**Background**

Tunnelling contractors line freshly dug ground with wet sprayed concrete. They need a self-propelled wet shotcrete machine: a wheeled carrier with its own concrete pump and a spraying boom, so that nobody stands under unsupported rock. The buyers run plain site workshops, so repairs should need only hand tools, a welder and ordinary stock. It is a middle-priced product: cost matters, though a stopped shift costs more. We expect to build 60 a year. The maker has a general plate, welding and machining shop with a paint line, and the usual suppliers of castings, forgings, plastics, hydraulics and electrical gear.

**Goals**

- Bring the nozzle 10 m above the ground, and 8 m from the centreline to either side.
- Spray straight passes of 2.5 m along the tunnel with the carrier standing still.
- Carry 80 kg at the nozzle: the filled hose and the jet's reaction.
- Pump 25 m³/h, and reach 70 bar in the line.
- Drive without mains at 12 km/h, climb 1 in 5, and turn within an outer radius of 8 m.
- Keep all wheels bearing with one of them on a 150 mm step.
- Let the operator work at a distance from the nozzle.

**Constraints**

- Ready to travel: at most 8.5 m long, 3.1 m wide and 3.8 m high over everything, and 12 t.
- Spraying power comes from the site: 380 V three-phase, 62 kW.
- Truck mixers feed the machine from chutes that end 1.6 m above the ground.
- The hose to the nozzle is DN80, with the clamps that sites stock. Compressed air arrives in a DN40 hose.
- It works in wet, dirty tunnels, among rebound and washing-down water.
- Every working position needs an emergency stop within reach.

---

**What the tunnel asks of the machine**

There are three load cases. With the boom level and fully out, the nozzle hangs 9.2 m from the slew axis, where the payload alone makes 80 × 9.81 × 9.2 = 7.2 kN m. With the boom's own weight I estimate 43 kN m at the shoulder, still to be tested. The pump's case is 70 bar in the line. The carrier's case is about 10 t on a 1 in 5 ramp.

**A short carrier that steers at both ends**

A truck chassis is cheap, but it steers only in front. On a 3.92 m wheelbase at about 28 degrees, its outer front corner would sweep nearly 10 m. Steering both axles brings the outermost point to about 7 m.

The rear axle rocks 6 degrees each way in bronze-bushed hangers. Over a track of 1.92 m that allows a 200 mm step. Springs would do it too, but would add height and sway.

The frame is two rails of 100 × 250 × 8 hollow section. If the whole weight were spread between the axles, they would see 98 kN × 3.92 m / 8 = 48 kN m. Over a section modulus of 648 cm³ that is 74 MPa. On the legs the span is 5.62 m: 69 kN m, plus at most the boom's 43, gives 173 MPa.

A 60 kW diesel drives a travel pump and motor, a two-range gearbox and both axles. In low range, 1,200 N m × 16 / 0.465 m gives 41 kN at the tyres, and the ramp takes about 22 kN. High range gives 15 km/h.

**Standing on slanted legs**

Four hydraulic legs lean out 18 degrees. Upright legs would stand 0.8 m from the centreline; these reach the ground at 1.19 m without sliding beams. Weight then holds the machine with 98 kN × 1.19 m = 117 kN m, against the boom's 43 kN m.

**A boom with a telescope in its forearm**

Two plain arms could reach far enough, but each straight pass would need shoulder and elbow moved together by eye. With the boom pointing along the tunnel, a telescope does it with one lever at a time. A single 2.5 m stage would need tubes of about 3 m. Two stages, of 1,450 and 1,750 mm, use tubes of 2.3 to 2.6 m and give 3.2 m. The forearm lies beside the main boom, which keeps the stowed boom low.

The three sections are octagons folded from 6.35 mm S355, each in two halves. Acetal pads on the chamfers pass the load edgewise into floor and wall; pads on the side walls stop twist. I estimate 150 to 200 MPa at full reach and 260 in work, to be tested by strain gauge against a yield of 355. Work needs a factor of 1.5, or 237 MPa, so the walls must be thicker, at a cost in weight.

The main boom is a welded box. Its shallowest part before the elbow cylinder's foot has a modulus of about 376 cm³, so even the full 43 kN m gives 114 MPa.

**Force at each joint**

- **Slew:** 15 kN m, through a planetary gearbox and a 17-tooth pinion on a 105-tooth ring. A 5 degree cross slope asks 43 × sin 5° = 3.7 kN m. Each of the 24 M16 bolts in the inner ring sees 4 × 43 / (24 × 0.57) = 13 kN, well below the 80 kN or so to which a class 8.8 bolt is drawn.
- **Shoulder:** one 140 mm cylinder gives 308 kN at 200 bar. Its lever is shortest, 220 mm, with the boom fully raised: 67 kN m. Level, the lever is 408 mm.
- **Elbow:** a 125 mm cylinder works through a rocker and a link. At the raised end they act as a lever of 123 mm, so 245 kN gives 30 kN m. I estimate a need of 17.
- **Roll and swing:** bought rotary actuators, 1,400 and 1,100 N m. The payload, up to 0.84 m from the roll axis, asks 660.
- **Brushing:** a motor turns a 25 mm eccentric that leads the nozzle holder round a gimbal. The payload asks 785 N × 850 / 311 × 0.025 m = 54 N m, and the motor gives 90.

Load-holding valves keep boom and legs up if a hose fails.

**Pushing stiff concrete**

A squeezed-hose pump flows smoothly, but its hose would have to hold 70 bar while being crushed. I take two pistons of 180 mm bore and 800 mm stroke, with an S-shaped tube that swings from port to port. Each stroke sweeps 20.4 litres. At 400 mm/s, with 0.3 s to change over, that is 32 m³/h, or about 27 with cylinders 85% full.

At 70 bar a piston needs 178 kN. A 100 mm ram would need 227 bar for it before friction, over the 200 it is rated for, so the rams have a bore of 115 mm and need 171. At 400 mm/s they take 249 L/min. The oil pump, of 180 cm³, gives 266, where one of 140 would give 207. Four M20 tie bolts clamp the cylinders between water box and hopper. Drawn to 110 kN each, they put 220 kN on each cylinder, against the 198 kN that pushes its joint apart at 70 bar, but 232 at the relief valve's 82. They must be drawn to 150 kN, in class 10.9, once the water box's wall is shown to bear it.

The wear plate, port rings and cutting ring are of 450 HB steel and can be changed. A nut draws the S-tube in as the ring wears.

**Plate work for sixty a year**

Sixty machines do not repay patterns for large castings. Frame, turret, boom and even the S-tube are cut plate, folded sheet and sawn section, welded. Hence the flat flanks, straight folds and ledges for fillets. The places that must be true are machined after welding: the slew ring's two seats, and the boom and turret bosses, bored in line. Shoulder and elbow turn on 42CrMo4 pins in bronze bushes. Axles, hydraulic cylinders, engine, slew ring, oil pumps and hard-wearing elbows are bought, because their makers build them by the thousand.

**Seven lines through the ring**

The boom's valve bank stands on the turret. So only two main oil hoses, two for the slew motor, air, accelerator and one loom climb through the slew ring, in a slack helix. A rotary union would spare them the twist but would need a passage for each, and the concrete hose outside would still forbid full circles. Slew is therefore limited to 270 degrees, which covers the front, both sides and the stowed position.

Steel pipes carry oil along the boom, and hanging loops take up the telescope's stroke. The operator moves the boom by radio. Six stop buttons, the radio's own stop and the hopper grate's switch act on one safety relay.

**Putting together and mending**

Frame and covers are welded and painted first, then legs and axles go on. The pump slides in from the rear as a unit. Plant, canopy, slew ring, turret, boom and head follow, then hoses and wiring. The slew drive's plate slides back 90 mm and lifts out with the turret turned aside. With its spacer removed, a concrete piston comes back into the water box and is changed through a hatch. To reach the S-tube's nut, the grate comes off before the lever guard, for the vibrator hangs only 47 mm above the guard.

**Check against the brief**

- **Nozzle height and side reach:** met, 11.4 m and 9.2 m.
- **Straight pass:** met in length, 3.2 m, stage after stage, but with one lever at a time only while the boom points along the tunnel. Out to the side, slew and telescope must move together, because the forearm has no swivel of its own. There the need stays open: the forearm must get a swivel, or the telescope a length sensor for the controller to move both.
- **80 kg at the nozzle:** missed by estimate, and to be tested with the thicker walls. The drives exceed their calculated or estimated needs, but the telescope's 260 MPa in work is over the 237 allowed.
- **25 m³/h:** about 27 on paper, only 8% over, provided that the cylinders fill to 85%; the filling is to be tested.
- **70 bar:** met by calculation; the friction is to be measured. It takes 171 bar, which leaves 28 bar, or 29 kN, for friction within the rams' 200 bar rating. The oil pump's 50 kW limit then slows output to about 23 m³/h swept, so full flow and full pressure do not come together. The rams' relief valve is set at 200 bar, which puts at most 200 × (115 / 180)² = 82 bar into pipes rated for 85; at the rams' 250 bar peak it would be 102.
- **Travel:** 15 km/h, 1 in 5 and about 7 m radius, met by calculation.
- **Step under a wheel:** met, 200 mm.
- **Length, width, height:** met. About 7.7 m with the hose loop in front, 2.76 m over the rear steps, 3.38 m over the lamps.
- **Mass:** about 10 t, met as an estimate; to be weighed.
- **Supply:** 55 + 4 + 1.5 kW of motors and 1 kW at 24 V make 61.5 kW by rating. The motors' losses come on top at full load, so the draw is to be measured. With every motor at full load it would exceed 62 kW: the main motor alone takes 55 / 0.94 = 58.5. So a current relay in the starter locks out the wash pump while the main motor draws over 90 A, leaving 58.5 + 1.8 + 1.1 = 61.4 kW. Below that, all of them together take about 59 kW.
- **Mixer chute:** met. The grate's top is at 1.42 m while the tyres stand on the ground, and at 1.53 m at the legs' full stroke, which lifts the machine by 110 mm. On top of the grate the vibrator would then stand at 1.66 m, so it hangs under a lip at the grate's front edge.
- **DN80 hose:** met in bore, 77 mm. Which clamps the sites stock must be asked of the buyer, and the 106 mm collars matched to them.
- **Radio operation:** met. The receiver is bought as a set with its transmitter, which the operator wears at the belt. It has a proportional control for each of the boom's eight movements, and the stop.
- **Emergency stops:** met at the driver's seat, the cabinet, the hopper, the wash coupling and on the radio. The wash coupling is nearly 1.8 m from the nearest of the other buttons, so it has one of its own, 80 mm beside it.
- **DN40 air:** missed. The valve fits; the machine's own feed hose, only 42 mm outside, is too small for DN40, and the coupling to the site's main is still to be chosen. The feed hose must have a 40 mm bore, which makes it over 50 mm outside. Between the front pipe clamp and the lamp hood there are only 46 mm, so its way round the front has to be worked out.
- **Wet and dirt:** to be tested.
- **Site repairs:** met in part. Plate and section can be welded, but chromed cylinders, S-tube journal and 450 HB rings must come as spares, to be agreed with the buyer.
- **Price:** not costed; to be done before release.

Some weak spots remain. The hopper's front plate works at an estimated 230 MPa at 70 bar. If a plug in the line brings the relief valve's 82 bar, that becomes 230 × 82 / 70 = 269 MPa, a factor of only 1.3 against yield, where work needs 1.5. So the plate must be thicker: 50.8 mm gives 269 × (38.1 / 50.8)² = 151 MPa. At full rock and lock the rear tyres pass the sills by only about 15 mm, to be tried with loaded tyres. Only the slew has an encoder, so the boom cannot repeat a path by itself. The cab is a shelter, not protection against falling rock. That I do not accept: it must pass ISO 3449 for falling objects, with a stronger roof and pillars, which add weight. The front pillars must reach down to the frame, for they now stand on the thin dash. The elbow's rocker and link give no more lever at the raised end than a cylinder pinned straight to the forearm, which deserves a layout of its own.

Seven changes are not yet in the model that follows: the telescope's thicker walls, the hopper's thicker front plate, the tie bolts' higher tension, the means for straight passes out to the side, the air feed hose with its coupling, the cab's protection and the elbow's layout. Its release waits for them all.

design.py (build123d, millimetres) builds the pieces and their assembly, and ends with product, the parts list, where each made piece names the folder of its shop programs. Its other words: bodies: what moves as one, the first standing still; joins: how the copies of a body hold; joints: a tree, each at 0 in the pose drawn; holds_by: the pair that keeps a setting, or hand, or load; flexible: thin and springy; stops: copies that meet at the end of a range; loops: pins that close a linkage; couples: gears, screws, belts and cables; cables: drawn only; order: each copy with the way it comes from, and how far; show: about six seconds of the product at work; comes_out: pulls right out; in_place: wound, tied or threaded where it sits; yearly: how many are made in a year; spec: the ratings, loads, sizes and flows of such a product; drives: what moves each axis; tools: tool points with their payload; unit: two parts of one bought reducer or screw. Part 1 of 10:

FILE: design.py
"""Self-propelled wet shotcrete machine: four-wheel carrier, twin-cylinder concrete pump and six-axis spraying boom.

The front plate lies at y = 0 and the machine runs back along +y; the concrete pipe is on the -x side.
The pieces stand in the order in which they go together.
"""

from functools import cache
from math import acos, atan2, cos, degrees, dist, hypot, pi, radians, sin, sqrt, tan

from build123d import *


# Stock sheet and plate
SKIN, T5, T6, T8, T10, T13, T16, T19, T25, T32, T38, T51 = 2.66, 4.76, 6.35, 7.94, 9.53, 12.7, 15.88, 19.05, 25.4, 31.75, 38.1, 50.8
SKIN_BEND = 3  # inside radius of the covers' folds
CLEAR = {4: 4.5, 5: 5.5, 6: 6.6, 8: 9, 10: 11, 12: 13.5, 16: 17.5, 20: 22}  # clearance holes; a hole of the thread's own size is tapped
HEX = {5: (8, 3.5, 4.7), 6: (10, 4, 5.2), 8: (13, 5.3, 6.8), 10: (16, 6.4, 8.4), 12: (18, 7.5, 10.8), 16: (24, 10, 14.8), 20: (30, 12.5, 18)}  # across flats, head, nut
PITCH = {4: 0.7, 5: 0.8, 6: 1, 8: 1.25, 10: 1.5, 12: 1.75, 16: 2, 20: 2.5, 22: 1.5}
WELD_GAP = 0.4  # on the diameter, where a round piece is welded into a plate
PIN_PLAY = 0.25  # off the diameter of a pin that passes welded lugs
PRESS = 0.09  # on the diameter, where a bronze bush is pressed in
SAE_A_PILOT, SAE_A_SEAT, SAE_A_BOLTS = 82.5, 82.6, [(-53.2, 0), (53.2, 0)]  # ISO 3019-1 82-2 (82.55), the orbital motors' flange
CUT = Mode.SUBTRACT
X, Y, Z = Vector(1, 0, 0), Vector(0, 1, 0), Vector(0, 0, 1)

# Carrier
HALF, LENGTH, FRAME_TOP = 1200, 5850, 1087
DECK, SIDE = FRAME_TOP + T8, HALF - SKIN
PLATE_LOW, PLATE_HIGH = 470, 1295
RAIL_X, RAIL_W, RAIL_H = 430, 100, 250
RAIL_IN, RAIL_OUT, RAIL_LOW = RAIL_X - RAIL_W / 2, RAIL_X + RAIL_W / 2, FRAME_TOP - RAIL_H
BEAM_W, BEAM_H, BEARER_W, SILL_W = 80, 100, 60, 40  # the rear tyres rise beside the sills as the axle rocks
CROSS_Y = (100, 790, 2200, 3400, 4460)
BEARER_Y = (1300, 2320, 2940, 3560, 4300, 5400)
DECK_RUN = (LENGTH - 2 * T13) / 5
SKIRT_LOW, ARCH_TOP, REAR_ARCH_TOP, SKIRT_SEAMS = 320, 935, 950, (975, 2940, 4860)
LOCKER_DOOR, LOCKER_Y, LOCKER_Z, DOOR_GAP = (575, 560), (2010, 2630, 3250, 3870), 665, 4
LOCKER_LONG, LOCKER_DEEP, LOCKER_LOW, LOCKER_HIGH = 1236, 440, 345, 982

# Outriggers
LEG_TILT, LEG_X, LEG_PIN_Z, LEG_STROKE = 18, 805, 1200, 420
SLEEVE, LEG, SLEEVE_LOW, SLEEVE_HIGH, FOOT_LOW = 200, 180, 385, 1335, 290
LEG_CLOSED, JACK_PORTS = 902, (25, 30)  # the ports lie so far aside and below the top pin
BAY = T13 + SLEEVE
SMALL_PIN = 30

# Axles
FRONT_AXLE, REAR_AXLE, TYRE_R, TYRE_W, RIM_R = 860, 4780, 465, 320, 254
KINGPIN_X, WHEEL_OFFSET, WHEEL_PCD, STEERED = 820, 140, 275, -25
STEER_ARM, STEER_BASE, STEER_Z = (-50, 190), (-250, -190), -107.5
AXLE_PAD, PINION_NOSE, GEARBOX_NOSE, HUB_FLANGE = 95, 300, 260, 38
GEARBOX_Y = (FRONT_AXLE + REAR_AXLE) / 2
TRUNNION, TRUNNION_Y, TRUNNION_BUSH, ROCK = 150, 222, 166, 6  # the rear axle rocks about the drive line

# Housing, cab and canopy
HOUSE_NEAR, HOUSE_FAR, HOUSE_FRONT, HOUSE_SEAM, HOUSE_REAR = -1180, 200, 1200, 2550, 4100
EAVE, HOUSE_TOP, EAVE_X, ROOF_EDGE, WALL_SEAM = 1930, 2130, -1000, -890, -382
DOOR_LOW, DOOR_HIGH, DOOR_EDGE, LATCH_Z = 1135, 1900, 36, 1228
DASH, CAB_TOP, CAB_NEAR, CAB_BROW, CAB_REAR, PILLAR, PILLAR_LEAN = 1870, 2550, 250, 1400, 2160, 50, 17
CANOPY_X, CANOPY_Y, CANOPY_TOP, CANOPY_DEEP = (-790, 1150), (3620, 4720), 2680, 60
POST_X, POST_Y, POST = (-230, 830), (4170, 4660), 60
REEL_X, REEL_Y, REEL_Z, REEL_R, REEL_WIDE, REEL_SPOKES = -1100, 4640, 1820, 505, 380, 8
TANK_X, TANK_Y, TANK_Z, TANK_R = -890, 790, 1312, 205

# Concrete line and pump
PIPE_X, PIPE_Z, PIPE_D, PIPE_WALL, COLLAR_D, COLLAR_LONG = -1290, 1015, 89, 6, 106, 20
PIPE_JOINTS, BRACKET_Y = (-110, 1570, 5080, 6300), (170, 1450, 1680, 4450, 5700)
U_BOLT_HOLES = [(s * (PIPE_D + 12) / 2, 0) for s in (-1, 1)]
BRACKET_HALF, STAY_LOW, STAY_TIP = 30, 905, 60  # a stay backs each pipe bracket
PUMP_BORE, PUMP_TUBE, PUMP_STROKE, PORT_X, SWING_R = 180, 203.2, 800, 125, 250  # 8 inch tube
PUMP_Z = PIPE_Z - SWING_R * cos(radians(30))
WATER_FRONT, WATER_REAR = 4500, 4850
WATER_WALL, HOPPER_WALL = T25, T38  # the tie bolts clamp the concrete cylinders between these two plates
HOPPER_IN, HOPPER_LONG, HOPPER_LOW, HOPPER_RIM, HOPPER_HALF = LENGTH + HOPPER_WALL, 480, 605, 1390, 560

# Turret
SLEW_Y, PEDESTAL, PEDESTAL_TOP, SEAT_Z, RING_TOP = 435, 800, 1337, 1470, 1560
MODULE, RING_TEETH, PINION_TEETH = 8, 105, 17
PINION_Y = MODULE * (RING_TEETH + PINION_TEETH) / 2
INNER_BOLT_R, OUTER_BOLT_R, RING_BOLTS = 285, 380, 24
RING_BORE, RACE_D, PILOT_PLAY, FACED = 510, 660, 0.1, 3  # each ring's seat is faced so deep after welding, which leaves its pilot
DOG_R, DOG_HALF, DOG_OVERRUN = 200, 50, 8  # the slew's end stop
SLEW_RANGE, SWITCH_ANGLE = (-270, 0), 128.6
GUARD_R, GUARD_LOW, GUARD_HIGH = 455, 1447, 1584
TURRET_LOW, TURRET_IN, TURRET_FOOT, TURRET_LEAN, SHOULDER_Z = RING_TOP + T32 - FACED, 151, 305, 7, 2630
TURRET_OUT = TURRET_IN + T19
SHOULDER_PIN, SHOULDER_BORE = 220, 180

# Main boom: places are (along, up) from the shoulder
BOOM_RISE, BOOM_IN, BOOM_TOP, BOX_END = 7.5, 132, 150, 2480
ELBOW, ROCKER_PIN, KNEE, KNUCKLE_PIN = (2950, 60), (2590, 60), (2585, -230), (2890, -162)
LIFT_FOOT, LIFT_PIN, FOLD_PIN = (385, 1690), (410, 55), (1395, -90)  # the foot is on the turret
PIN, EYE_W, LINK_X, ROCKER_X, BOSS_D, BOSS_FACE = 60, 120, 62, 89, 120, 162
ROCKER_OUT = ROCKER_X + T25
BLOCK_LONG, BLOCK_WIDE = BOOM_IN - LINK_X - 2, BOOM_TOP - LIFT_PIN[1] - BOSS_D / 2

# Forearm: places along it are those of the carrier, as stowed
FORE_X, FORE_Z, FORE_W, FORE_H, FORE_CHAMFER, FORE_BEND = -355, 3010, 210, 300, 60, 15
OUTER_Y, MIDDLE_Y, INNER_Y = (2330, 4620), (2670, 5150), (2820, 5300)
MIDDLE_STROKE, INNER_STROKE, MIDDLE_TAIL = 1450, 1750, 140
PAD_LONG, PAD_WIDE, PAD_PLAY, PAD_PITCH, PAD_DROP = 120, 36, 0.7, 40, 40
NEST = T6 + T13 + PAD_PLAY
SADDLE_Y, SADDLE_LOW, SADDLE_HIGH = (3470, 3656), 2790, 3080

# Spray head: places are from where the roll and swing axes meet, with the jet along -x
HEAD_Y, HEAD_SWUNG, BRUSH_Z, NOZZLE_Z, GIMBAL_X, CRANK_X, CRANK_THROW = 5650, -30, -175, -365, 105, -205, 25


def side(x):
    """Stands a plate along the machine: its sketch is (y, z), its thickness runs from x to the far side."""
    return Plane.YZ.offset(x).location


def across(y):
    """Stands a plate across the machine: its sketch is (x, z), its thickness runs from y to the front."""
    return Plane.XZ.offset(-y).location


def level(z):
    return Pos(0, 0, z)


def pair(x, t):
    """Two plates t thick, with their inner faces x from the middle."""
    return [side(-x - t), side(x)]


def aim(point, way, x_dir=None):
    """At a point, with the piece's z along a way."""
    return Plane(point, x_dir=x_dir or (Y if abs(Vector(way).normalized().X) > 0.9 else X), z_dir=way).location


def spots(face, points, z=0, under=False):
    """Places on the points of a sketch, z above its plane, looking up or down."""
    return [face * Location((*p, z), (180 * under, 0, 0)) for p in points]


def each(outers, inners):
    return [a * b for a in outers for b in inners]


def ring(r, count, start=0):
    return [(r * cos(a), r * sin(a)) for a in (radians(start + 360 * k / count) for k in range(count))]


def grid(us, vs):
    return [(u, v) for u in us for v in vs]


def corners(u, v, at=(0, 0)):
    return grid((at[0] - u, at[0] + u), (at[1] - v, at[1] + v))


def mirrored(*half):
    """An outline that is the same on both sides of u = 0."""
    return [*half, *((-p[0], *p[1:]) for p in reversed(half))]


def turn(p, angle, about=(0, 0)):
    c, s = cos(radians(angle)), sin(radians(angle))
    return (about[0] + c * p[0] - s * p[1], about[1] + s * p[0] + c * p[1])


def bearing(p, q):
    return degrees(atan2(q[1] - p[1], q[0] - p[0]))


def point(place, *local):
    return list((place * Pos(*local)).position)


def way(place, *local):
    return list((place * Pos(*local)).position - place.position)


def face_of(stops):
    """A face through stops, each a point or the three points of an arc."""
    edges = []
    for stop, following in zip(stops, stops[1:] + stops[:1]):
        if len(stop) == 3:
            edges.append(Edge.make_three_point_arc(*stop))
        if dist(stop[-1], following[0]) > 1e-4:
            edges.append(Edge.make_line(stop[-1], following[0]))
    face = Face(Wire(edges))
    return face if face.normal_at().Z > 0 else -face


def outline(*points, mode=Mode.ADD):
    """Sketches a polygon; a third number rounds that corner."""
    stops = []
    for before, p, after in zip(points[-1:] + points[:-1], points, points[1:] + points[:1]):
        r, at = p[2] if len(p) > 2 else 0, Vector(*p[:2])
        a, b = (Vector(*before[:2]) - at).normalized(), (Vector(*after[:2]) - at).normalized()
        half = acos(max(-1, min(1, a.dot(b)))) / 2
        arc = [at + a * (r / tan(half)), at + (a + b).normalized() * (r / sin(half) - r), at + b * (r / tan(half))] if r else [at]
        stops.append([(v.X, v.Y) for v in arc])
    add(face_of(stops), mode=mode)


def contour(*circles, mode=Mode.ADD):
    """Sketches a line drawn anticlockwise round circles (u, v, r) and plain corners (u, v)."""
    circles = [(*c, 0)[:3] for c in circles]
    normals = [bearing(a, b) - degrees(acos((a[2] - b[2]) / dist(a[:2], b[:2]))) for a, b in zip(circles, circles[1:] + circles[:1])]
    stops = []
    for c, arrive, leave in zip(circles, normals[-1:] + normals[:-1], normals):
        stops.append([turn((c[2], 0), arrive + (leave - arrive) % 360 * k / 2, c) for k in range(3)] if c[2] else [c[:2]])
    add(face_of(stops), mode=mode)


def panel(u0, u1, v0, v1, r=0, mode=Mode.ADD):
    outline((u0, v0, r), (u1, v0, r), (u1, v1, r), (u0, v1, r), mode=mode)


def holes(d, points, mode=CUT):
    with Locations(*points):
        Circle(d / 2, mode=mode)


def folded(points, t, r):
    """Sketches the section of a folded sheet: the points lie on one skin, and the metal to their left."""
    heads = [bearing(p, q) for p, q in zip(points, points[1:])]
    skin, other = [], []
    for p, arrive, leave in zip(points, heads[:1] + heads, heads + heads[-1:]):
        bend = (leave - arrive + 180) % 360 - 180
        skin.append((*p, (r + t * (bend > 0)) * bool(bend)))
        other.append((*turn((t / cos(radians(bend / 2)), 0), arrive + 90 + bend / 2, p), (r + t * (bend < 0)) * bool(bend)))
    outline(*skin, *reversed(other))


def hollow_section(w, h, wall):
    RectangleRounded(w, h, 2 * wall)
    RectangleRounded(w - 2 * wall, h - 2 * wall, wall, mode=CUT)


def tube_section(d, wall):
    Circle(d / 2)
    Circle(d / 2 - wall, mode=CUT)


def mitre(z, angle, keep):
    """Cuts a length of stock through (0, 0, z), square to z turned toward +x by an angle."""
    split(bisect_by=Plane((0, 0, z), z_dir=(sin(radians(angle)), 0, cos(radians(angle)))), keep=keep)


def block(x0, x1, y0, y1, z0, z1, r=0, mode=Mode.ADD):
    solid = Solid.make_box(x1 - x0, y1 - y0, z1 - z0, Plane((x0, y0, z0)))
    add(solid.fillet(r, solid.edges()) if r else solid, mode=mode)


def rod(p, q, d, mode=Mode.ADD):
    add(Solid.make_cylinder(d / 2, dist(p, q), Plane(p, z_dir=Vector(q) - Vector(p))), mode=mode)


def drill(d, places, depth, mode=CUT):
    """Holes from places, down their z."""
    add([place * Solid.make_cylinder(d / 2, depth, Plane((0, 0, -depth))) for place in places], mode=mode)


def turned(*profile, at=Location(), mode=Mode.ADD):
    """Revolves a profile of (diameter, z) about z."""
    face = Face(Wire.make_polygon([(d / 2, 0, z) for d, z in profile]))
    add(at * Solid.revolve(face, 360, Axis.Z), mode=mode)


def bush(bore, d, long, edge=0.8):
    turned((bore + 2 * edge, 0), (d - 2 * edge, 0), (d, edge), (d, long - edge), (d - 2 * edge, long), (bore + 2 * edge, long), (bore, long - edge), (bore, edge))


def hexagon(flats, z0, z1):
    add(Solid.extrude(Face(Wire.make_polygon([(*p, z0) for p in ring(flats / sqrt(3), 6)])), (0, 0, z1 - z0)))


def hex_bolt(d, long):
    flats, head, _ = HEX[d]
    hexagon(flats, 0, head)
    turned((0, -long), (d - 1.2, -long), (d, 0.6 - long), (d, 0), (0, 0))


def hex_nut(d):
    flats, _, high = HEX[d]
    hexagon(flats, 0, high)
    rod((0, 0, 0), (0, 0, high), d, CUT)


def countersunk_screw(d, long):
    turned((0, -long), (d - 1.2, -long), (d, 0.6 - long), (d, -0.62 * d), (2.24 * d, 0), (0, 0))


def button_screw(d, long):
    head, high, key = {4: (7.6, 2.2, 2.5), 5: (9.5, 2.75, 3), 6: (10.5, 3.3, 4), 8: (14, 4.4, 5)}[d]
    turned((0, -long), (d - 1.2, -long), (d, 0.6 - long), (d, 0), (head, 0), (head, 0.15 * high), (0.8 * head, 0.65 * high), (0.55 * head, high), (0, high))
    add(Solid.extrude(Face(Wire.make_polygon([(*p, high) for p in ring(key / sqrt(3), 6)])), (0, 0, -0.6 * high)), mode=CUT)


def involute_teeth(teeth, module, backlash, root=-1.25, tip=1):
    """The outline of 20 degree teeth, with one on +u; root and tip in modules from the pitch circle."""
    r, base = module * teeth / 2, module * teeth / 2 * cos(radians(20))
    roll = lambda at: tan(acos(min(base / at, 1))) - acos(min(base / at, 1))
    flank = [(at, degrees((pi * module / 2 - backlash) / (2 * r) + roll(r) - roll(at))) for at in (r + module * k for k in (root, -0.5, 0, 0.5, tip))]
    tooth = [(at, -half) for at, half in flank] + flank[::-1]
    return [turn((at, 0), half + 360 * k / teeth) for k in range(teeth) for at, half in tooth]


def involute_wheel(teeth):
    outline(*involute_teeth(teeth, MODULE, 0.4))


def eye(z, d, wide, pin, slot=0):
    """A cylinder's eye, or with a slot its fork, on a pin along x."""
    rod((-wide / 2, 0, z), (wide / 2, 0, z), d)
    rod((-wide / 2, 0, z), (wide / 2, 0, z), pin, CUT)
    if slot:
        block(-slot / 2, slot / 2, -d, d, z - d - 6, z + d + 6, mode=CUT)


def barrel(d, bore, rod_d, start, end, room):
    """A cylinder's tube along z from start to end, with the piston's room and the gland."""
    turned((0, start), (d - 8, start), (d, start + 4), (d, end - 4), (d - 8, end), (rod_d + 0.1, end), (rod_d + 0.1, room[1]), (bore, room[1]), (bore, room[0]), (0, room[0]))


def piston(bore, rod_d, start, long, end):
    turned((0, start), (bore - 0.1, start), (bore - 0.1, start + long), (rod_d, start + long), (rod_d, end), (0, end))


def strut(frame, p, q):
    """A cylinder or link in a frame's middle plane, from the pin p toward the pin q, both (y, z)."""
    return frame * Pos(0, *p) * Rot(bearing(p, q) - 90, 0, 0)


def past_bend(r, angle):
    """The far end of a bend that starts along z and turns toward +x."""
    return Pos(r, 0, 0) * Rot(0, angle, 0) * Pos(-r, 0, 0)


def tapped(d, places, depth, pitch=None):
    """The threads of a bought piece's holes."""
    return [{"male": False, "d": d, "pitch": pitch or PITCH[d], "from": point(place, 0, 0, 0), "to": point(place, 0, 0, -depth)} for place in places]


def studs(d, places, long, pitch=None):
    return [thread | {"male": True} for thread in tapped(d, places, long, pitch)]


HERE = Location()
ABOUT = Rot(0, 0, 180)
FLIP = Rot(180, 0, 0)
TURRET = Pos(0, SLEW_Y, 0)
SHOULDER = TURRET * level(SHOULDER_Z)
BOOM = SHOULDER * Rot(BOOM_RISE, 0, 0)
FOREARM = Pos(FORE_X, 0, FORE_Z)
WRIST = FOREARM * Pos(0, HEAD_Y, 0)
HEAD = WRIST * Rot(0, 0, HEAD_SWUNG)


# ---- Frame weldment

LEG_SITES = [Pos(0, y, 0) * facing * Pos(LEG_X, 0, 0) for y in (T13 + SLEEVE / 2, LENGTH - T13 - SLEEVE / 2) for facing in (ABOUT, HERE)]
LEG_AXES = [site * level(LEG_PIN_Z) * Rot(0, -LEG_TILT, 0) for site in LEG_SITES]
END_OUTLINE = mirrored((920, PLATE_LOW), (HALF, 655), (HALF, 1165), (900, PLATE_HIGH))
GRILLE_Z, SLAT_PITCH = 870, 55
GRILLE_WINDOW = mirrored((215, GRILLE_Z - 135, 10), (238, GRILLE_Z, 10), (215, GRILLE_Z + 135, 10))
GRILLE_SCREWS = mirrored((150, GRILLE_Z + 151), (283, GRILLE_Z))
GAUGE_AT, GAUGE_TAP, REAR_STOP, WASH_STOP = (0, 650), (60, 692), (1040, 1160), (-960, 1160)
HOPPER_BOLTS = mirrored((420, 680), (560, 760), (595, 1050), (595, 1230))
WATER_BOLTS_X = (-200, -70, 70, 200)


def leg_run(z):
    """How far along an outrigger's axis, from its top pin, the height z lies."""
    return (z - LEG_PIN_Z) / cos(radians(LEG_TILT))


def leg_spread(z):
    return (LEG_PIN_Z - z) * tan(radians(LEG_TILT))


@cache
def make_rail():
    with BuildPart() as part:
        with BuildSketch():
            hollow_section(RAIL_W, RAIL_H, 8)
        extrude(amount=LENGTH - 2 * T13)
    return part.part


@cache
def make_cross_member():
    # The water box is bolted to the last of the five
    with BuildPart() as part:
        with BuildSketch():
            hollow_section(BEAM_W, BEAM_H, 10)
        extrude(amount=2 * RAIL_IN)
        drill(12, [aim((BEAM_W / 2, 0, RAIL_IN + x), X) for x in WATER_BOLTS_X], 10)
    return part.part


@cache
def make_front_plate():
    with BuildPart() as part:
        with BuildSketch():
            outline(*END_OUTLINE)
            outline(*GRILLE_WINDOW, mode=CUT)
            holes(SMALL_PIN, grid((-LEG_X, LEG_X), (LEG_PIN_Z,)))
            holes(6, GRILLE_SCREWS)
            holes(12, [GAUGE_AT])
            holes(14, [GAUGE_TAP])  # line to the gauge
            holes(24, grid((-1120, 1120), (1000,)))  # lamp leads
        extrude(amount=T13)
    return part.part


@cache
def make_rear_plate():
    with BuildPart() as part:
        with BuildSketch():
            outline(*END_OUTLINE)
            panel(-330, 330, 625, 1100, 20, CUT)  # the pump passes here
            holes(SMALL_PIN, grid((-LEG_X, LEG_X), (LEG_PIN_Z,)))
            holes(CLEAR[16], HOPPER_BOLTS)
            holes(22.5, [*mirrored(REAR_STOP), WASH_STOP])  # stop buttons and wash coupling
        extrude(amount=T13)
    return part.part


@cache
def make_outrigger_sleeve():
    with BuildPart() as part:
        with BuildSketch():
            hollow_section(SLEEVE, SLEEVE, 9)
        extrude(amount=1000, both=True)
        mitre(leg_run(SLEEVE_HIGH), LEG_TILT, Keep.BOTTOM)
        mitre(leg_run(SLEEVE_LOW), LEG_TILT, Keep.TOP)
        rod((0, -SLEEVE, 0), (0, SLEEVE, 0), SMALL_PIN, CUT)
        drill(36, [aim((-SLEEVE / 2, s * JACK_PORTS[0], -JACK_PORTS[1]), -X) for s in (-1, 1)], 10)  # a socket passes, and the hose nuts stand outside
    return part.part


@cache
def make_sleeve_collar():
    with BuildPart() as part:
        with BuildSketch():
            hollow_section(SLEEVE + 20, SLEEVE + 20, 10)
        extrude(amount=150, both=True)
        mitre(50, LEG_TILT, Keep.BOTTOM)
        mitre(0, LEG_TILT, Keep.TOP)
    return part.part


@cache
def make_sleeve_cap():
    with BuildPart() as part:
        with BuildSketch():
            RectangleRounded(SLEEVE + 16, SLEEVE + 4, 12)
        extrude(amount=T8)
    return part.part


@cache
def make_bulkhead():
    with BuildPart() as part:
        with BuildSketch():
            outline((RAIL_OUT, PLATE_LOW), (920, PLATE_LOW), (SIDE, 653), (SIDE, FRAME_TOP), (RAIL_OUT, FRAME_TOP))
            holes(100, [(560, 940)])  # hoses and leads
        extrude(amount=T10)
    return part.part


@cache
def make_sill():
    with BuildPart() as part:
        with BuildSketch():
            hollow_section(SILL_W, BEAM_H, 4)
        extrude(amount=LENGTH - 2 * (BAY + T10))
    return part.part


@cache
def make_deck_bearer():
    with BuildPart() as part:
        with BuildSketch():
            hollow_section(BEARER_W, BEAM_H, 4)
        extrude(amount=SIDE - SILL_W - RAIL_OUT)
    return part.part


STOOL_SITES = [Pos(x, FRONT_AXLE, TYRE_R + AXLE_PAD) for x in (-RAIL_X, RAIL_X)]
HANGERS = [Pos(0, REAR_AXLE, TYRE_R) * facing * across(-TRUNNION_Y) for facing in (HERE, ABOUT)]
HANGER_BOLTS = grid((-RAIL_X, RAIL_X), (180, 250, 320))
TOOLING_HOLE, SLEW_TOOLING, HANGER_TOOLING = 8.5, ring(270, 6, 52.5), grid((-150, 150), (0, 100))  # screws hold wide plates on the mill
AXLE_BOLTS = corners(72, 62)
GEARBOX_BOLTS = corners(130, 110)


@cache
def make_axle_stool():
    with BuildPart() as part:
        with BuildSketch():
            hollow_section(80, 160, 8)
        extrude(amount=RAIL_LOW - TYRE_R - AXLE_PAD - T19)
    return part.part


@cache
def make_axle_seat():
    with BuildPart() as part:
        with BuildSketch():
            RectangleRounded(200, 190, 12)
            holes(CLEAR[20], AXLE_BOLTS)
        extrude(amount=T19)
    return part.part


@cache
def make_hanger_cheek():
    # Carries the rear axle's hangers; the axle's pad stops on its lower edge
    with BuildPart() as part:
        with BuildSketch():
            stop = AXLE_PAD / cos(radians(ROCK)) + (RAIL_X + T38 / 2) * tan(radians(ROCK))
            panel(-TRUNNION_Y, TRUNNION_Y, stop, RAIL_LOW - TYRE_R)
            holes(60, [(120, 295)])  # hose
        extrude(amount=T38)
        drill(20, [aim((s * TRUNNION_Y, v, T38 / 2), s * X) for s in (-1, 1) for _, v in HANGER_BOLTS[:3]], 40)
    return part.part


@cache
def make_gearbox_bearer():
    with BuildPart() as part:
        with BuildSketch():
            RectangleRounded(2 * RAIL_X + 40, 300, 12)
            holes(CLEAR[16], GEARBOX_BOLTS)
        extrude(amount=T16)
    return part.part


# ---- Skirts and lockers

SKIRTS = pair(SIDE, SKIN)
LOCKER_DOORS = [aim((s * SIDE, y, LOCKER_Z), s * X, (-1) ** k * Y) for s in (-1, 1) for k, y in enumerate(LOCKER_Y)]
LOCKER_LATCH, LATCH_SCREWS = (LOCKER_DOOR[0] / 2 - 115, 0), corners(42, 47)[::3]
# A latch's bolt points along its x; a hinge's axis is its y, and lies behind the door's edge
LATCH_CATCH, LATCH_TRAVEL, KEEPER_EDGE, HINGE_IN, HINGE_BEHIND = 10, 13, 35, 10, 8
LOCKER_LATCHES = each(LOCKER_DOORS, [Pos(*LOCKER_LATCH)])
LOCKER_HINGES = each(LOCKER_DOORS, [Pos(HINGE_IN - LOCKER_DOOR[0] / 2, v, -HINGE_BEHIND) for v in (-180, 180)])
DOOR_OPEN, HATCH_OPEN = 90, 80
HINGE = "concealed weld-on hinge 60 mm, with a stop at 90 or 80 degrees"
LOCKERS = [Pos(0, (a + b) / 2, LOCKER_LOW) * facing * Pos(SIDE, 0, 0) for a, b in (LOCKER_Y[:2], LOCKER_Y[2:]) for facing in (ABOUT, HERE)]


def locker_openings(centres):
    with Locations(*grid(centres, (LOCKER_Z,))):
        RectangleRounded(LOCKER_DOOR[0] + 2 * DOOR_GAP, LOCKER_DOOR[1] + 2 * DOOR_GAP, 6, mode=CUT)


def latch_cutout(u, v, angle=0):
    outline(*((*turn(p, angle, (u, v)), 2) for p in ((-46, -35), (32, -35), (32, 35), (-46, 35))), mode=CUT)
    holes(CLEAR[6], [turn(p, angle, (u, v)) for p in LATCH_SCREWS])


def keeper(edge):
    """Welded behind the frame: the door shuts on its face, and the latch's bolt catches behind it."""
    panel(KEEPER_EDGE, edge + DOOR_GAP + 12, -25, 25, 3)


def frame_leaf(opening):
    """Reaches round the door's edge, which swings in behind it."""
    block(-27, -17, -30, 30, -22, HINGE_BEHIND)
    block(-27, 6, -30, 30, -22, -17)
    with Locations(Rot(0, 90 - opening, 0)):
        with Locations((4, 0, -13)):
            Box(8, 60, 12)  # stop
        with Locations((3, -22, -5), (3, 22, -5)):
            Box(6, 16, 10)
    for s in (-1, 1):
        rod((0, s * 14, 0), (0, s * 30, 0), 12)
    rod((0, -30, 0), (0, 30, 0), 6)


def door_leaf():
    block(-5, 30, -13.8, 13.8, 0, HINGE_BEHIND)
    block(-15.5, 0, -13.8, 13.8, 0, 5)
    rod((0, -13.8, 0), (0, 13.8, 0), 12)
    rod((0, -14, 0), (0, 14, 0), 6.1, CUT)


def weld_nut(d, base, high):
    turned((d, 0), (base, 0), (base, 1.5), (1.5 * d, 1.5), (1.5 * d, high), (d, high))


def latch_nuts(latches):
    return each(latches, spots(HERE, LATCH_SCREWS, under=True))


@cache
def make_front_cheek():
    with BuildPart() as part:
        with BuildSketch():
            outline((T13, 653), (297, 640, 10), (723, ARCH_TOP, 40), (SKIRT_SEAMS[0], ARCH_TOP), (SKIRT_SEAMS[0], FRAME_TOP), (T13, FRAME_TOP))
        extrude(amount=SKIN)
    return part.part


@cache
def make_front_skirt():
    with BuildPart() as part:
        with BuildSketch():
            outline((SKIRT_SEAMS[0], ARCH_TOP), (1290, ARCH_TOP, 250), (1515, 700, 400), (1560, SKIRT_LOW, 30), (SKIRT_SEAMS[1], SKIRT_LOW), (SKIRT_SEAMS[1], FRAME_TOP), (SKIRT_SEAMS[0], FRAME_TOP))
            locker_openings(LOCKER_Y[:2])
        extrude(amount=SKIN)
    return part.part


@cache
def make_rear_skirt():
    with BuildPart() as part:
        with BuildSketch():
            outline((SKIRT_SEAMS[1], SKIRT_LOW), (4270, SKIRT_LOW, 40), (4325, 700, 400), (4520, REAR_ARCH_TOP, 200), (SKIRT_SEAMS[2], REAR_ARCH_TOP), (SKIRT_SEAMS[2], FRAME_TOP), (SKIRT_SEAMS[1], FRAME_TOP))
            locker_openings(LOCKER_Y[2:])
        extrude(amount=SKIN)
    return part.part


@cache
def make_rear_cheek():
    with BuildPart() as part:
        with BuildSketch():
            outline((SKIRT_SEAMS[2], REAR_ARCH_TOP), (5187, REAR_ARCH_TOP, 40), (5528, 653, 10), (LENGTH - T13, 653), (LENGTH - T13, FRAME_TOP), (SKIRT_SEAMS[2], FRAME_TOP))
        extrude(amount=SKIN)
    return part.part


@cache
def make_locker_keeper():
    with BuildPart() as part:
        with BuildSketch():
            keeper(LOCKER_DOOR[0] / 2 - LOCKER_LATCH[0])
        extrude(amount=T6)
    return part.part


@cache
def make_hinge_frame_leaf():
    with BuildPart() as part:
        frame_leaf(DOOR_OPEN)
    return part.part


@cache
def make_hinge_door_leaf():
    with BuildPart() as part:
        door_leaf()
    return part.part


@cache
def make_locker_door():
    with BuildPart() as part:
        with BuildSketch():
            RectangleRounded(*LOCKER_DOOR, 4)
            latch_cutout(*LOCKER_LATCH)
        extrude(amount=SKIN)
    return part.part


@cache
def make_locker_tub():
    with BuildPart() as part:
        with BuildSketch():
            folded([(0, LOCKER_LONG / 2), (-LOCKER_DEEP, LOCKER_LONG / 2), (-LOCKER_DEEP, -LOCKER_LONG / 2), (0, -LOCKER_LONG / 2)], SKIN, SKIN_BEND)
        extrude(amount=LOCKER_HIGH - LOCKER_LOW)
    return part.part


@cache
def make_locker_floor():
    with BuildPart() as part:
        with BuildSketch():
            panel(-LOCKER_DEEP - 5, 0, -LOCKER_LONG / 2, LOCKER_LONG / 2)
            holes(13, [(-LOCKER_DEEP / 2, 0)])  # drain
        extrude(amount=SKIN)
    return part.part


# ---- Deck

# What stands on the deck, each with its tapped holes (x, y)
CABINET_AT, DOSER_AT, WASHER_AT, BATTERY_AT, GREASER_AT = (-600, 1900), (-60, 1500), (-60, 1900), (-60, 2200), (-250, 5100)
SEAT_AT, COLUMN_AT, PEDALS_AT = (700, 1930), (700, 1500), (930, 1400)
BRAKE_VALVE_AT = (1020, 2270)
FUEL_AT, PUMP_VALVE_AT, ACCUMULATOR_AT = (850, 5100), (130, 4950), (130, 5300)
CABINET_FEET = corners(60, 350, (-120, 0))
DECK_FEET = {DOSER_AT: corners(130, 150), WASHER_AT: corners(150, 90), BATTERY_AT: corners(150, 105), GREASER_AT: corners(80, 70), SEAT_AT: corners(130, 130), COLUMN_AT: corners(60, 60), PEDALS_AT: corners(90, 50), BRAKE_VALVE_AT: corners(85, 100), FUEL_AT: corners(235, 90), PUMP_VALVE_AT: corners(180, 70), ACCUMULATOR_AT: corners(115, 115), CABINET_AT: CABINET_FEET}
TAB_WIDE, TAB_LONG, POST_FEET = 76, 126, corners(0, 48)[:2]
WATER_HATCH, WATER_HATCH_BOLTS, GUARD_FOOT, GUARD_FOOT_BOLTS = (0, 4780), grid((-268, 268), (0,)), (0, LENGTH - 215), grid((-150, 150), (0,))
DECK_TAPS = [(x + u, y + v) for (x, y), feet in [*DECK_FEET.items(), (WATER_HATCH, WATER_HATCH_BOLTS), (GUARD_FOOT, GUARD_FOOT_BOLTS)] for u, v in feet] + [(x + v, y + u) for x, y in grid(POST_X, POST_Y) for u, v in POST_FEET]
HOSE_WAY, TRIM = 168, 4  # the holes for hoses and leads, and the wall of their rubber trim
HOSE_WAYS = [(-570, 1080), (570, 1080), (-295, 1690), (290, 1420), (-240, 2440), (290, 2560), (-80, 4320), (600, 4900), (-605, 5000)]
WALL_WAYS = [(-120, 1300), (-120, 1520), (-400, 1200)]


def deck_sheet(k):
    """Sketches the k-th deck plate from the front, with the holes that fall in it."""
    y0, y1 = T13 + k * DECK_RUN, T13 + (k + 1) * DECK_RUN
    panel(-SIDE, SIDE, y0, y1)
    for d, points in ((8, DECK_TAPS), (HOSE_WAY, HOSE_WAYS)):
        if inside := [p for p in points if y0 < p[1] < y1]:
            holes(d, inside)


def sleeve_notches(y0, y1):
    middle = LEG_X + leg_spread(FRAME_TOP)
    for x in (-middle, middle):
        panel(x - 108, x + 108, y0, y1, mode=CUT)


def on_deck(at):
    return Pos(*at, DECK)


@cache
def make_front_deck():
    with BuildPart() as part:
        with BuildSketch():
            deck_sheet(0)
            sleeve_notches(0, BAY + 0.5)
            holes(300, [(0, SLEW_Y)])  # hoses to the turret
            contour((0, SLEW_Y + PINION_Y, 85), (0, SLEW_Y + PINION_Y + DRIVE_SLIDE, 85), mode=CUT)  # slew drive
            holes(60, grid((-560, 560), (128,)))  # outrigger hoses
        extrude(amount=T8)
    return part.part


@cache
def make_rear_deck():
    with BuildPart() as part:
        with BuildSketch():
            deck_sheet(4)
            sleeve_notches(LENGTH - BAY - 0.5, LENGTH)
            panel(-160, 160, LENGTH - 190, LENGTH, mode=CUT)  # swing lever
            panel(-250, 250, WATER_HATCH[1] - 75, WATER_HATCH[1] + 75, 20, CUT)  # the pistons are changed through this
        extrude(amount=T8)
    return part.part


@cache
def make_cab_deck():
    with BuildPart() as part:
        with BuildSketch():
            deck_sheet(1)
        extrude(amount=T8)
    return part.part


@cache
def make_engine_deck():
    with BuildPart() as part:
        with BuildSketch():
            deck_sheet(2)
        extrude(amount=T8)
    return part.part


@cache
def make_tank_deck():
    with BuildPart() as part:
        with BuildSketch():
            deck_sheet(3)
        extrude(amount=T8)
    return part.part


# ---- Pedestal

SEAT_PLATE = PEDESTAL_TOP + T25
DRIVE_BOLTS, DRIVE_PILOT, DRIVE_FLANGE, TONGUE = ring(98, 12, 15), 150, 22, PINION_Y + 117
DRIVE_SEAT, DRIVE_SLIDE, TONGUE_HALF, TONGUE_GAP, TONGUE_RIB_X = SEAT_PLATE + T25, 90, 225, 160, 110
PLATE_HALF, PLATE_PLAY, TONGUE_BOLTS = 175, 0.1, grid((-145, 145), (455, 515, 575))
TONGUE_BLOCKS = grid((-PLATE_HALF - PLATE_PLAY, PLATE_HALF + PLATE_PLAY + BLOCK_WIDE), (415, 525))  # welded against the drive's plate, which a gauge sets from the ring's pilot
HOOD_HALF, HOOD_TOP, HOOD_SCREWS = 175, 1572, [aim((x, TONGUE, SEAT_PLATE + T25 / 2), Y) for x in (-55, 55)]
SEAT_D = 684
KNEE_LONG, KNEE_DEEP = 200, 234
GUARD_ANGLES = (5, 135)
GUARD_SITES = [TURRET * Rot(0, 0, s * a - 90) for s in (-1, 1) for a in GUARD_ANGLES]
GUARD_MIDDLE = (GUARD_LOW + GUARD_HIGH) / 2
GUARD_SCREWS = [aim((GUARD_R, 0, GUARD_MIDDLE + dz), X) for dz in (-22, 22)]
SWITCH_POST, SWITCH_TAPS = TURRET * Pos(-412, 385, SEAT_PLATE), grid((55, 85), (268,))


@cache
def make_pedestal_wall():
    with BuildPart() as part:
        with BuildSketch():
            panel(-PEDESTAL / 2, PEDESTAL / 2 - T13, DECK, PEDESTAL_TOP)
        extrude(amount=T13)
    return part.part


@cache
def make_pedestal_top():
    with BuildPart() as part:
        with BuildSketch():
            outline(*mirrored((420, -410, 10), (420, 420, 10), (TONGUE_HALF, 420, 30), (TONGUE_HALF, TONGUE, 15)))
            holes(400, [(0, 0)])
            contour((0, PINION_Y, TONGUE_GAP / 2), (0, TONGUE, TONGUE_GAP / 2), mode=CUT)  # the slew drive slides in here
            holes(20, TONGUE_BOLTS)
        extrude(amount=T25)
    return part.part


@cache
def make_knee_plate():
    # Two stand under the slew drive, and two under the cross walls of the reel's post
    with BuildPart() as part:
        with BuildSketch():
            outline((0, -KNEE_DEEP), (25, -KNEE_DEEP), (KNEE_LONG, -25), (KNEE_LONG, 0), (0, 0))
            holes(40, [(40, -127)])  # a hose's way
        extrude(amount=T10)
    return part.part


@cache
def make_pedestal_tube():
    # It stands under the ring's race, and clear of the seat's tapped holes, which run through
    with BuildPart() as part:
        with BuildSketch():
            tube_section(RACE_D, 16)
        extrude(amount=SEAT_Z + FACED - T32 - SEAT_PLATE)
    return part.part


@cache
def make_ring_seat():
    with BuildPart() as part:
        with BuildSketch():
            tube_section(SEAT_D, (SEAT_D - RING_BORE) / 2 + 10)
            stop = DOG_HALF + DOG_OVERRUN
            outline((stop, DOG_R - 10), (DOG_R - 10, stop), (270, stop), (200, 200), (stop, 270))  # the turret's dog meets this from either side
            holes(16, ring(INNER_BOLT_R, RING_BOLTS))
            holes(TOOLING_HOLE, SLEW_TOOLING)
        extrude(amount=T32)
        turned((RING_BORE - PILOT_PLAY, T32 - FACED), (SEAT_D + 10, T32 - FACED), (SEAT_D + 10, T32), (RING_BORE - PILOT_PLAY, T32), mode=CUT)
    return part.part


@cache
def make_guard_bracket():
    with BuildPart() as part:
        with BuildSketch(Plane.XZ):
            folded([(SEAT_D / 2, GUARD_LOW + 3), (GUARD_R - SKIN - 0.25, GUARD_LOW + 3), (GUARD_R - SKIN - 0.25, GUARD_HIGH - 15)], T8, 12)
        extrude(amount=15, both=True)
        drill(6, GUARD_SCREWS, 20)
    return part.part


@cache
def make_switch_bracket():
    with BuildPart() as part:
        with BuildSketch():
            outline((0, 0), (40, 0), (40, 245, 8), (115, 245), (115, 310), (0, 310, 8))
            holes(6, SWITCH_TAPS)
        extrude(amount=T8)
    return part.part


# ---- Housing

HOUSE_SECTION = [(HOUSE_NEAR, DECK), (HOUSE_NEAR, EAVE), (EAVE_X, HOUSE_TOP), (ROOF_EDGE, HOUSE_TOP)]
HOUSE_BAYS = [(HOUSE_FRONT + SKIN, HOUSE_SEAM), (HOUSE_SEAM, HOUSE_REAR - SKIN)]
DOOR_HEIGHT = DOOR_HIGH - DOOR_LOW
BAY_DOORS = [aim((HOUSE_NEAR + SKIN, (y0 + y1) / 2, DOOR_LOW), -X, -Y) for y0, y1 in HOUSE_BAYS]
LOUVRES, LOUVRE_LONG = [1410 + 57 * k - DOOR_LOW for k in range(7)], 1190
HATCH, HATCH_W, HATCH_H = across(HOUSE_FRONT + SKIN) * Pos(-90, 1850, 0), 505, 490
HATCH_LATCH, VENTS = (190, 133), [1308 + 57 * k for k in range(5)]
LID_X = (ROOF_EDGE - 40, HOUSE_FAR)
HOUSE_STOP, AERIAL_AT = (-1100, 1250), (-450, -250)  # stop button on the rear wall, aerial on the roof
LID_SCREWS = grid((ROOF_EDGE - 20, HOUSE_FAR - 25), (-500, 0, 500))
BAY_LATCHES, HATCH_LATCHES = each(BAY_DOORS, [Pos(0, LATCH_Z - DOOR_LOW) * Rot(0, 0, -90)]), [HATCH * Pos(*HATCH_LATCH)]
BAY_HINGES = each(BAY_DOORS, [Pos(u, DOOR_HEIGHT - HINGE_IN, -HINGE_BEHIND) * Rot(0, 0, -90) for u in (-490, 490)])
HATCH_HINGES = [HATCH * Pos(HINGE_IN - HATCH_W / 2, v, -HINGE_BEHIND) for v in (-170, 170)]
BAY_MIDDLES = [Pos(0, (y0 + y1) / 2, HOUSE_TOP) for y0, y1 in HOUSE_BAYS]
# A gas spring holds each bay door up: where it stands along the machine, and its two balls (x, z)
STAY_Y, STAY_FOOT, STAY_HEAD, STAY_ASIDE = (HOUSE_FRONT + 90, HOUSE_REAR - 110), (-1130, 1160), (-1145, 1640), 12
STAY_LUGS = [across(y + STAY_ASIDE + T10) for y in STAY_Y]


def house_shell(y0, y1):
    """Side wall, eave and the rim of the roof, for one bay; the sketch is (x, z) about the bay's middle."""
    with BuildSketch() as section:
        folded(HOUSE_SECTION[::-1], SKIN, SKIN_BEND)
    extrude(section.sketch, (y1 - y0) / 2, both=True)
    reach = (y1 - y0) / 2 - DOOR_EDGE + DOOR_GAP
    block(HOUSE_NEAR - 1, HOUSE_NEAR + 9, DOOR_LOW - DOOR_GAP, DOOR_HIGH + DOOR_GAP, -reach, reach, mode=CUT)
    drill(CLEAR[6], [aim((x, HOUSE_TOP, y), Y) for x, y in LID_SCREWS[:3]], SKIN)


def bay_door(y0, y1):
    reach = (y1 - y0) / 2 - DOOR_EDGE
    panel(-reach, reach, 0, DOOR_HEIGHT, 4)
    latch_cutout(0, LATCH_Z - DOOR_LOW, -90)


def roof_lid(y0, y1):
    panel(*LID_X, (y0 - y1) / 2 + 2, (y1 - y0) / 2 - 2, 5)
    holes(CLEAR[6], LID_SCREWS)


def louvre_blade(long):
    """Sheds water from the slot whose lower edge is the origin; z is along it, and -x into the housing."""
    with BuildSketch() as section:
        folded([(0, -22), (0, -3), (-24, 21)], SKIN, SKIN_BEND)
    extrude(section.sketch, long / 2, both=True)


@cache
def make_housing_front():
    with BuildPart() as part:
        with BuildSketch():
            outline(*HOUSE_SECTION[:3], (WALL_SEAM - 1, HOUSE_TOP), (WALL_SEAM - 1, DECK))
        extrude(amount=SKIN)
        drill(CLEAR[6], spots(across(HOUSE_FRONT + SKIN).inverse() * MIRROR_FEET[0], MIRROR_SCREWS), SKIN)
    return part.part


@cache
def make_hatch_frame():
    with BuildPart() as part:
        with BuildSketch():
            panel(WALL_SEAM + 1, HOUSE_FAR, DECK, HOUSE_TOP)
            with Locations((HATCH.position.X, HATCH.position.Z)):
                RectangleRounded(HATCH_W + 2 * DOOR_GAP, HATCH_H + 2 * DOOR_GAP, 6, mode=CUT)
            for z in VENTS:
                panel(HATCH.position.X - HATCH_W / 2, HATCH.position.X + HATCH_W / 2, z - 10, z + 10, 8, CUT)
        extrude(amount=SKIN)
    return part.part


@cache
def make_cabinet_bay_shell():
    with BuildPart() as part:
        house_shell(*HOUSE_BAYS[0])
    return part.part


@cache
def make_motor_bay_shell():
    with BuildPart() as part:
        house_shell(*HOUSE_BAYS[1])
    return part.part


@cache
def make_housing_rear():
    with BuildPart() as part:
        with BuildSketch():
            outline(*HOUSE_SECTION[:3], (HOUSE_FAR, HOUSE_TOP), (HOUSE_FAR, DECK))
            holes(HOSE_WAY, WALL_WAYS)
            holes(22.5, [HOUSE_STOP])
        extrude(amount=SKIN)
    return part.part


@cache
def make_hatch_keeper():
    with BuildPart() as part:
        with BuildSketch():
            keeper(HATCH_W / 2 - HATCH_LATCH[0])
        extrude(amount=T6)
    return part.part


@cache
def make_stay_foot():
    with BuildPart() as part:
        with BuildSketch():
            contour((STAY_FOOT[0] - 30, DECK), (STAY_FOOT[0] + 40, DECK), (*STAY_FOOT, 18))
            holes(8, [STAY_FOOT])
        extrude(amount=T10)
    return part.part


@cache
def make_hatch_frame_leaf():
    with BuildPart() as part:
        frame_leaf(HATCH_OPEN)
    return part.part


@cache
def make_hatch():
    with BuildPart() as part:
        with BuildSketch():
            RectangleRounded(HATCH_W, HATCH_H, 4)
            latch_cutout(*HATCH_LATCH)
        extrude(amount=SKIN)
    return part.part


@cache
def make_front_louvre():
    with BuildPart() as part:
        louvre_blade(HATCH_W + 20)
    return part.part


def inner_wall(y0, y1):
    """The housing's far wall with its top flange, for one bay."""
    with BuildSketch() as section:
        folded([(HOUSE_FAR, DECK), (HOUSE_FAR, HOUSE_TOP), (HOUSE_FAR - 45, HOUSE_TOP)], SKIN, SKIN_BEND)
    extrude(section.sketch, (y1 - y0) / 2, both=True)
    drill(CLEAR[6], [aim((x, HOUSE_TOP, y), Y) for x, y in LID_SCREWS[3:]], SKIN)


@cache
def make_cabinet_bay_wall():
    with BuildPart() as part:
        inner_wall(*HOUSE_BAYS[0])
        drill(80, [aim((HOUSE_FAR, 1200, 540), X)], SKIN)  # the cab's leads
    return part.part


@cache
def make_motor_bay_wall():
    with BuildPart() as part:
        inner_wall(*HOUSE_BAYS[1])
        drill(130, [aim((HOUSE_FAR, 1850, y), X) for y in (-450, -150, 150, 450)], SKIN)  # cooling air
    return part.part


@cache
def make_weld_nut_m6():
    with BuildPart() as part:
        weld_nut(6, 24, 6)
    return part.part


# ---- Cab

PILLAR_X = (CAB_NEAR + SKIN + PILLAR / 2, SIDE - SKIN - PILLAR / 2)
DASH_STOP, DASH_SELECTORS = (1000, 1330), [(480, 1330), (400, 1330)]  # parking brake and range
CAB_STOP = aim((SIDE, HOUSE_FRONT + 150, 1450), X)  # within reach from the ground at the turret's end
CAB_STEP_Y, CAB_STEP_Z, STEP_WIDE, STEP_OUT, STEP_RISE, STRINGER_HEAD = 1565, (480, 790), 280, 135, 200, 45
GRAB_LONG, GRAB_ROD, GRAB_BEND = 500, 20, 40
GRAB_PATH = [(0, 0, 0), (0, -80, 0), (0, -80, GRAB_LONG), (0, 0, GRAB_LONG)]


@cache
def make_cab_front():
    with BuildPart() as part:
        with BuildSketch():
            folded([(HOUSE_FAR, HOUSE_FRONT), (SIDE, HOUSE_FRONT), (SIDE, HOUSE_FRONT + 300)], SKIN, SKIN_BEND)
        extrude(amount=DASH - T5 - DECK)
        drill(22.5, [level(-DECK) * CAB_STOP], SKIN)
        stringer = CAB_STEP_Y - STEP_WIDE / 2
        block(SIDE - SKIN, SIDE, stringer - T8 - WELD_GAP, stringer + WELD_GAP, 0, STRINGER_HEAD + WELD_GAP, mode=CUT)
        drill(CLEAR[6], spots(level(-DECK) * MIRROR_FEET[1], MIRROR_SCREWS), SKIN)
    return part.part


@cache
def make_dash():
    with BuildPart() as part:
        with BuildSketch():
            panel(HOUSE_FAR, SIDE, HOUSE_FRONT, HOUSE_FRONT + 200, 4)
            holes(22.5, [DASH_STOP, *DASH_SELECTORS])
        extrude(amount=T5)
    return part.part

@cache
def make_front_pillar():
    with BuildPart() as part:
        with BuildSketch():
            hollow_section(PILLAR, PILLAR, 3)
        extrude(amount=800, both=True)
        mitre((CAB_TOP - SKIN - DASH) / cos(radians(PILLAR_LEAN)), PILLAR_LEAN, Keep.BOTTOM)
        mitre(0, PILLAR_LEAN, Keep.TOP)
    return part.part


@cache
def make_rear_pillar():
    with BuildPart() as part:
        with BuildSketch():
            hollow_section(PILLAR, PILLAR, 3)
        extrude(amount=CAB_TOP - SKIN - DECK)
    return part.part
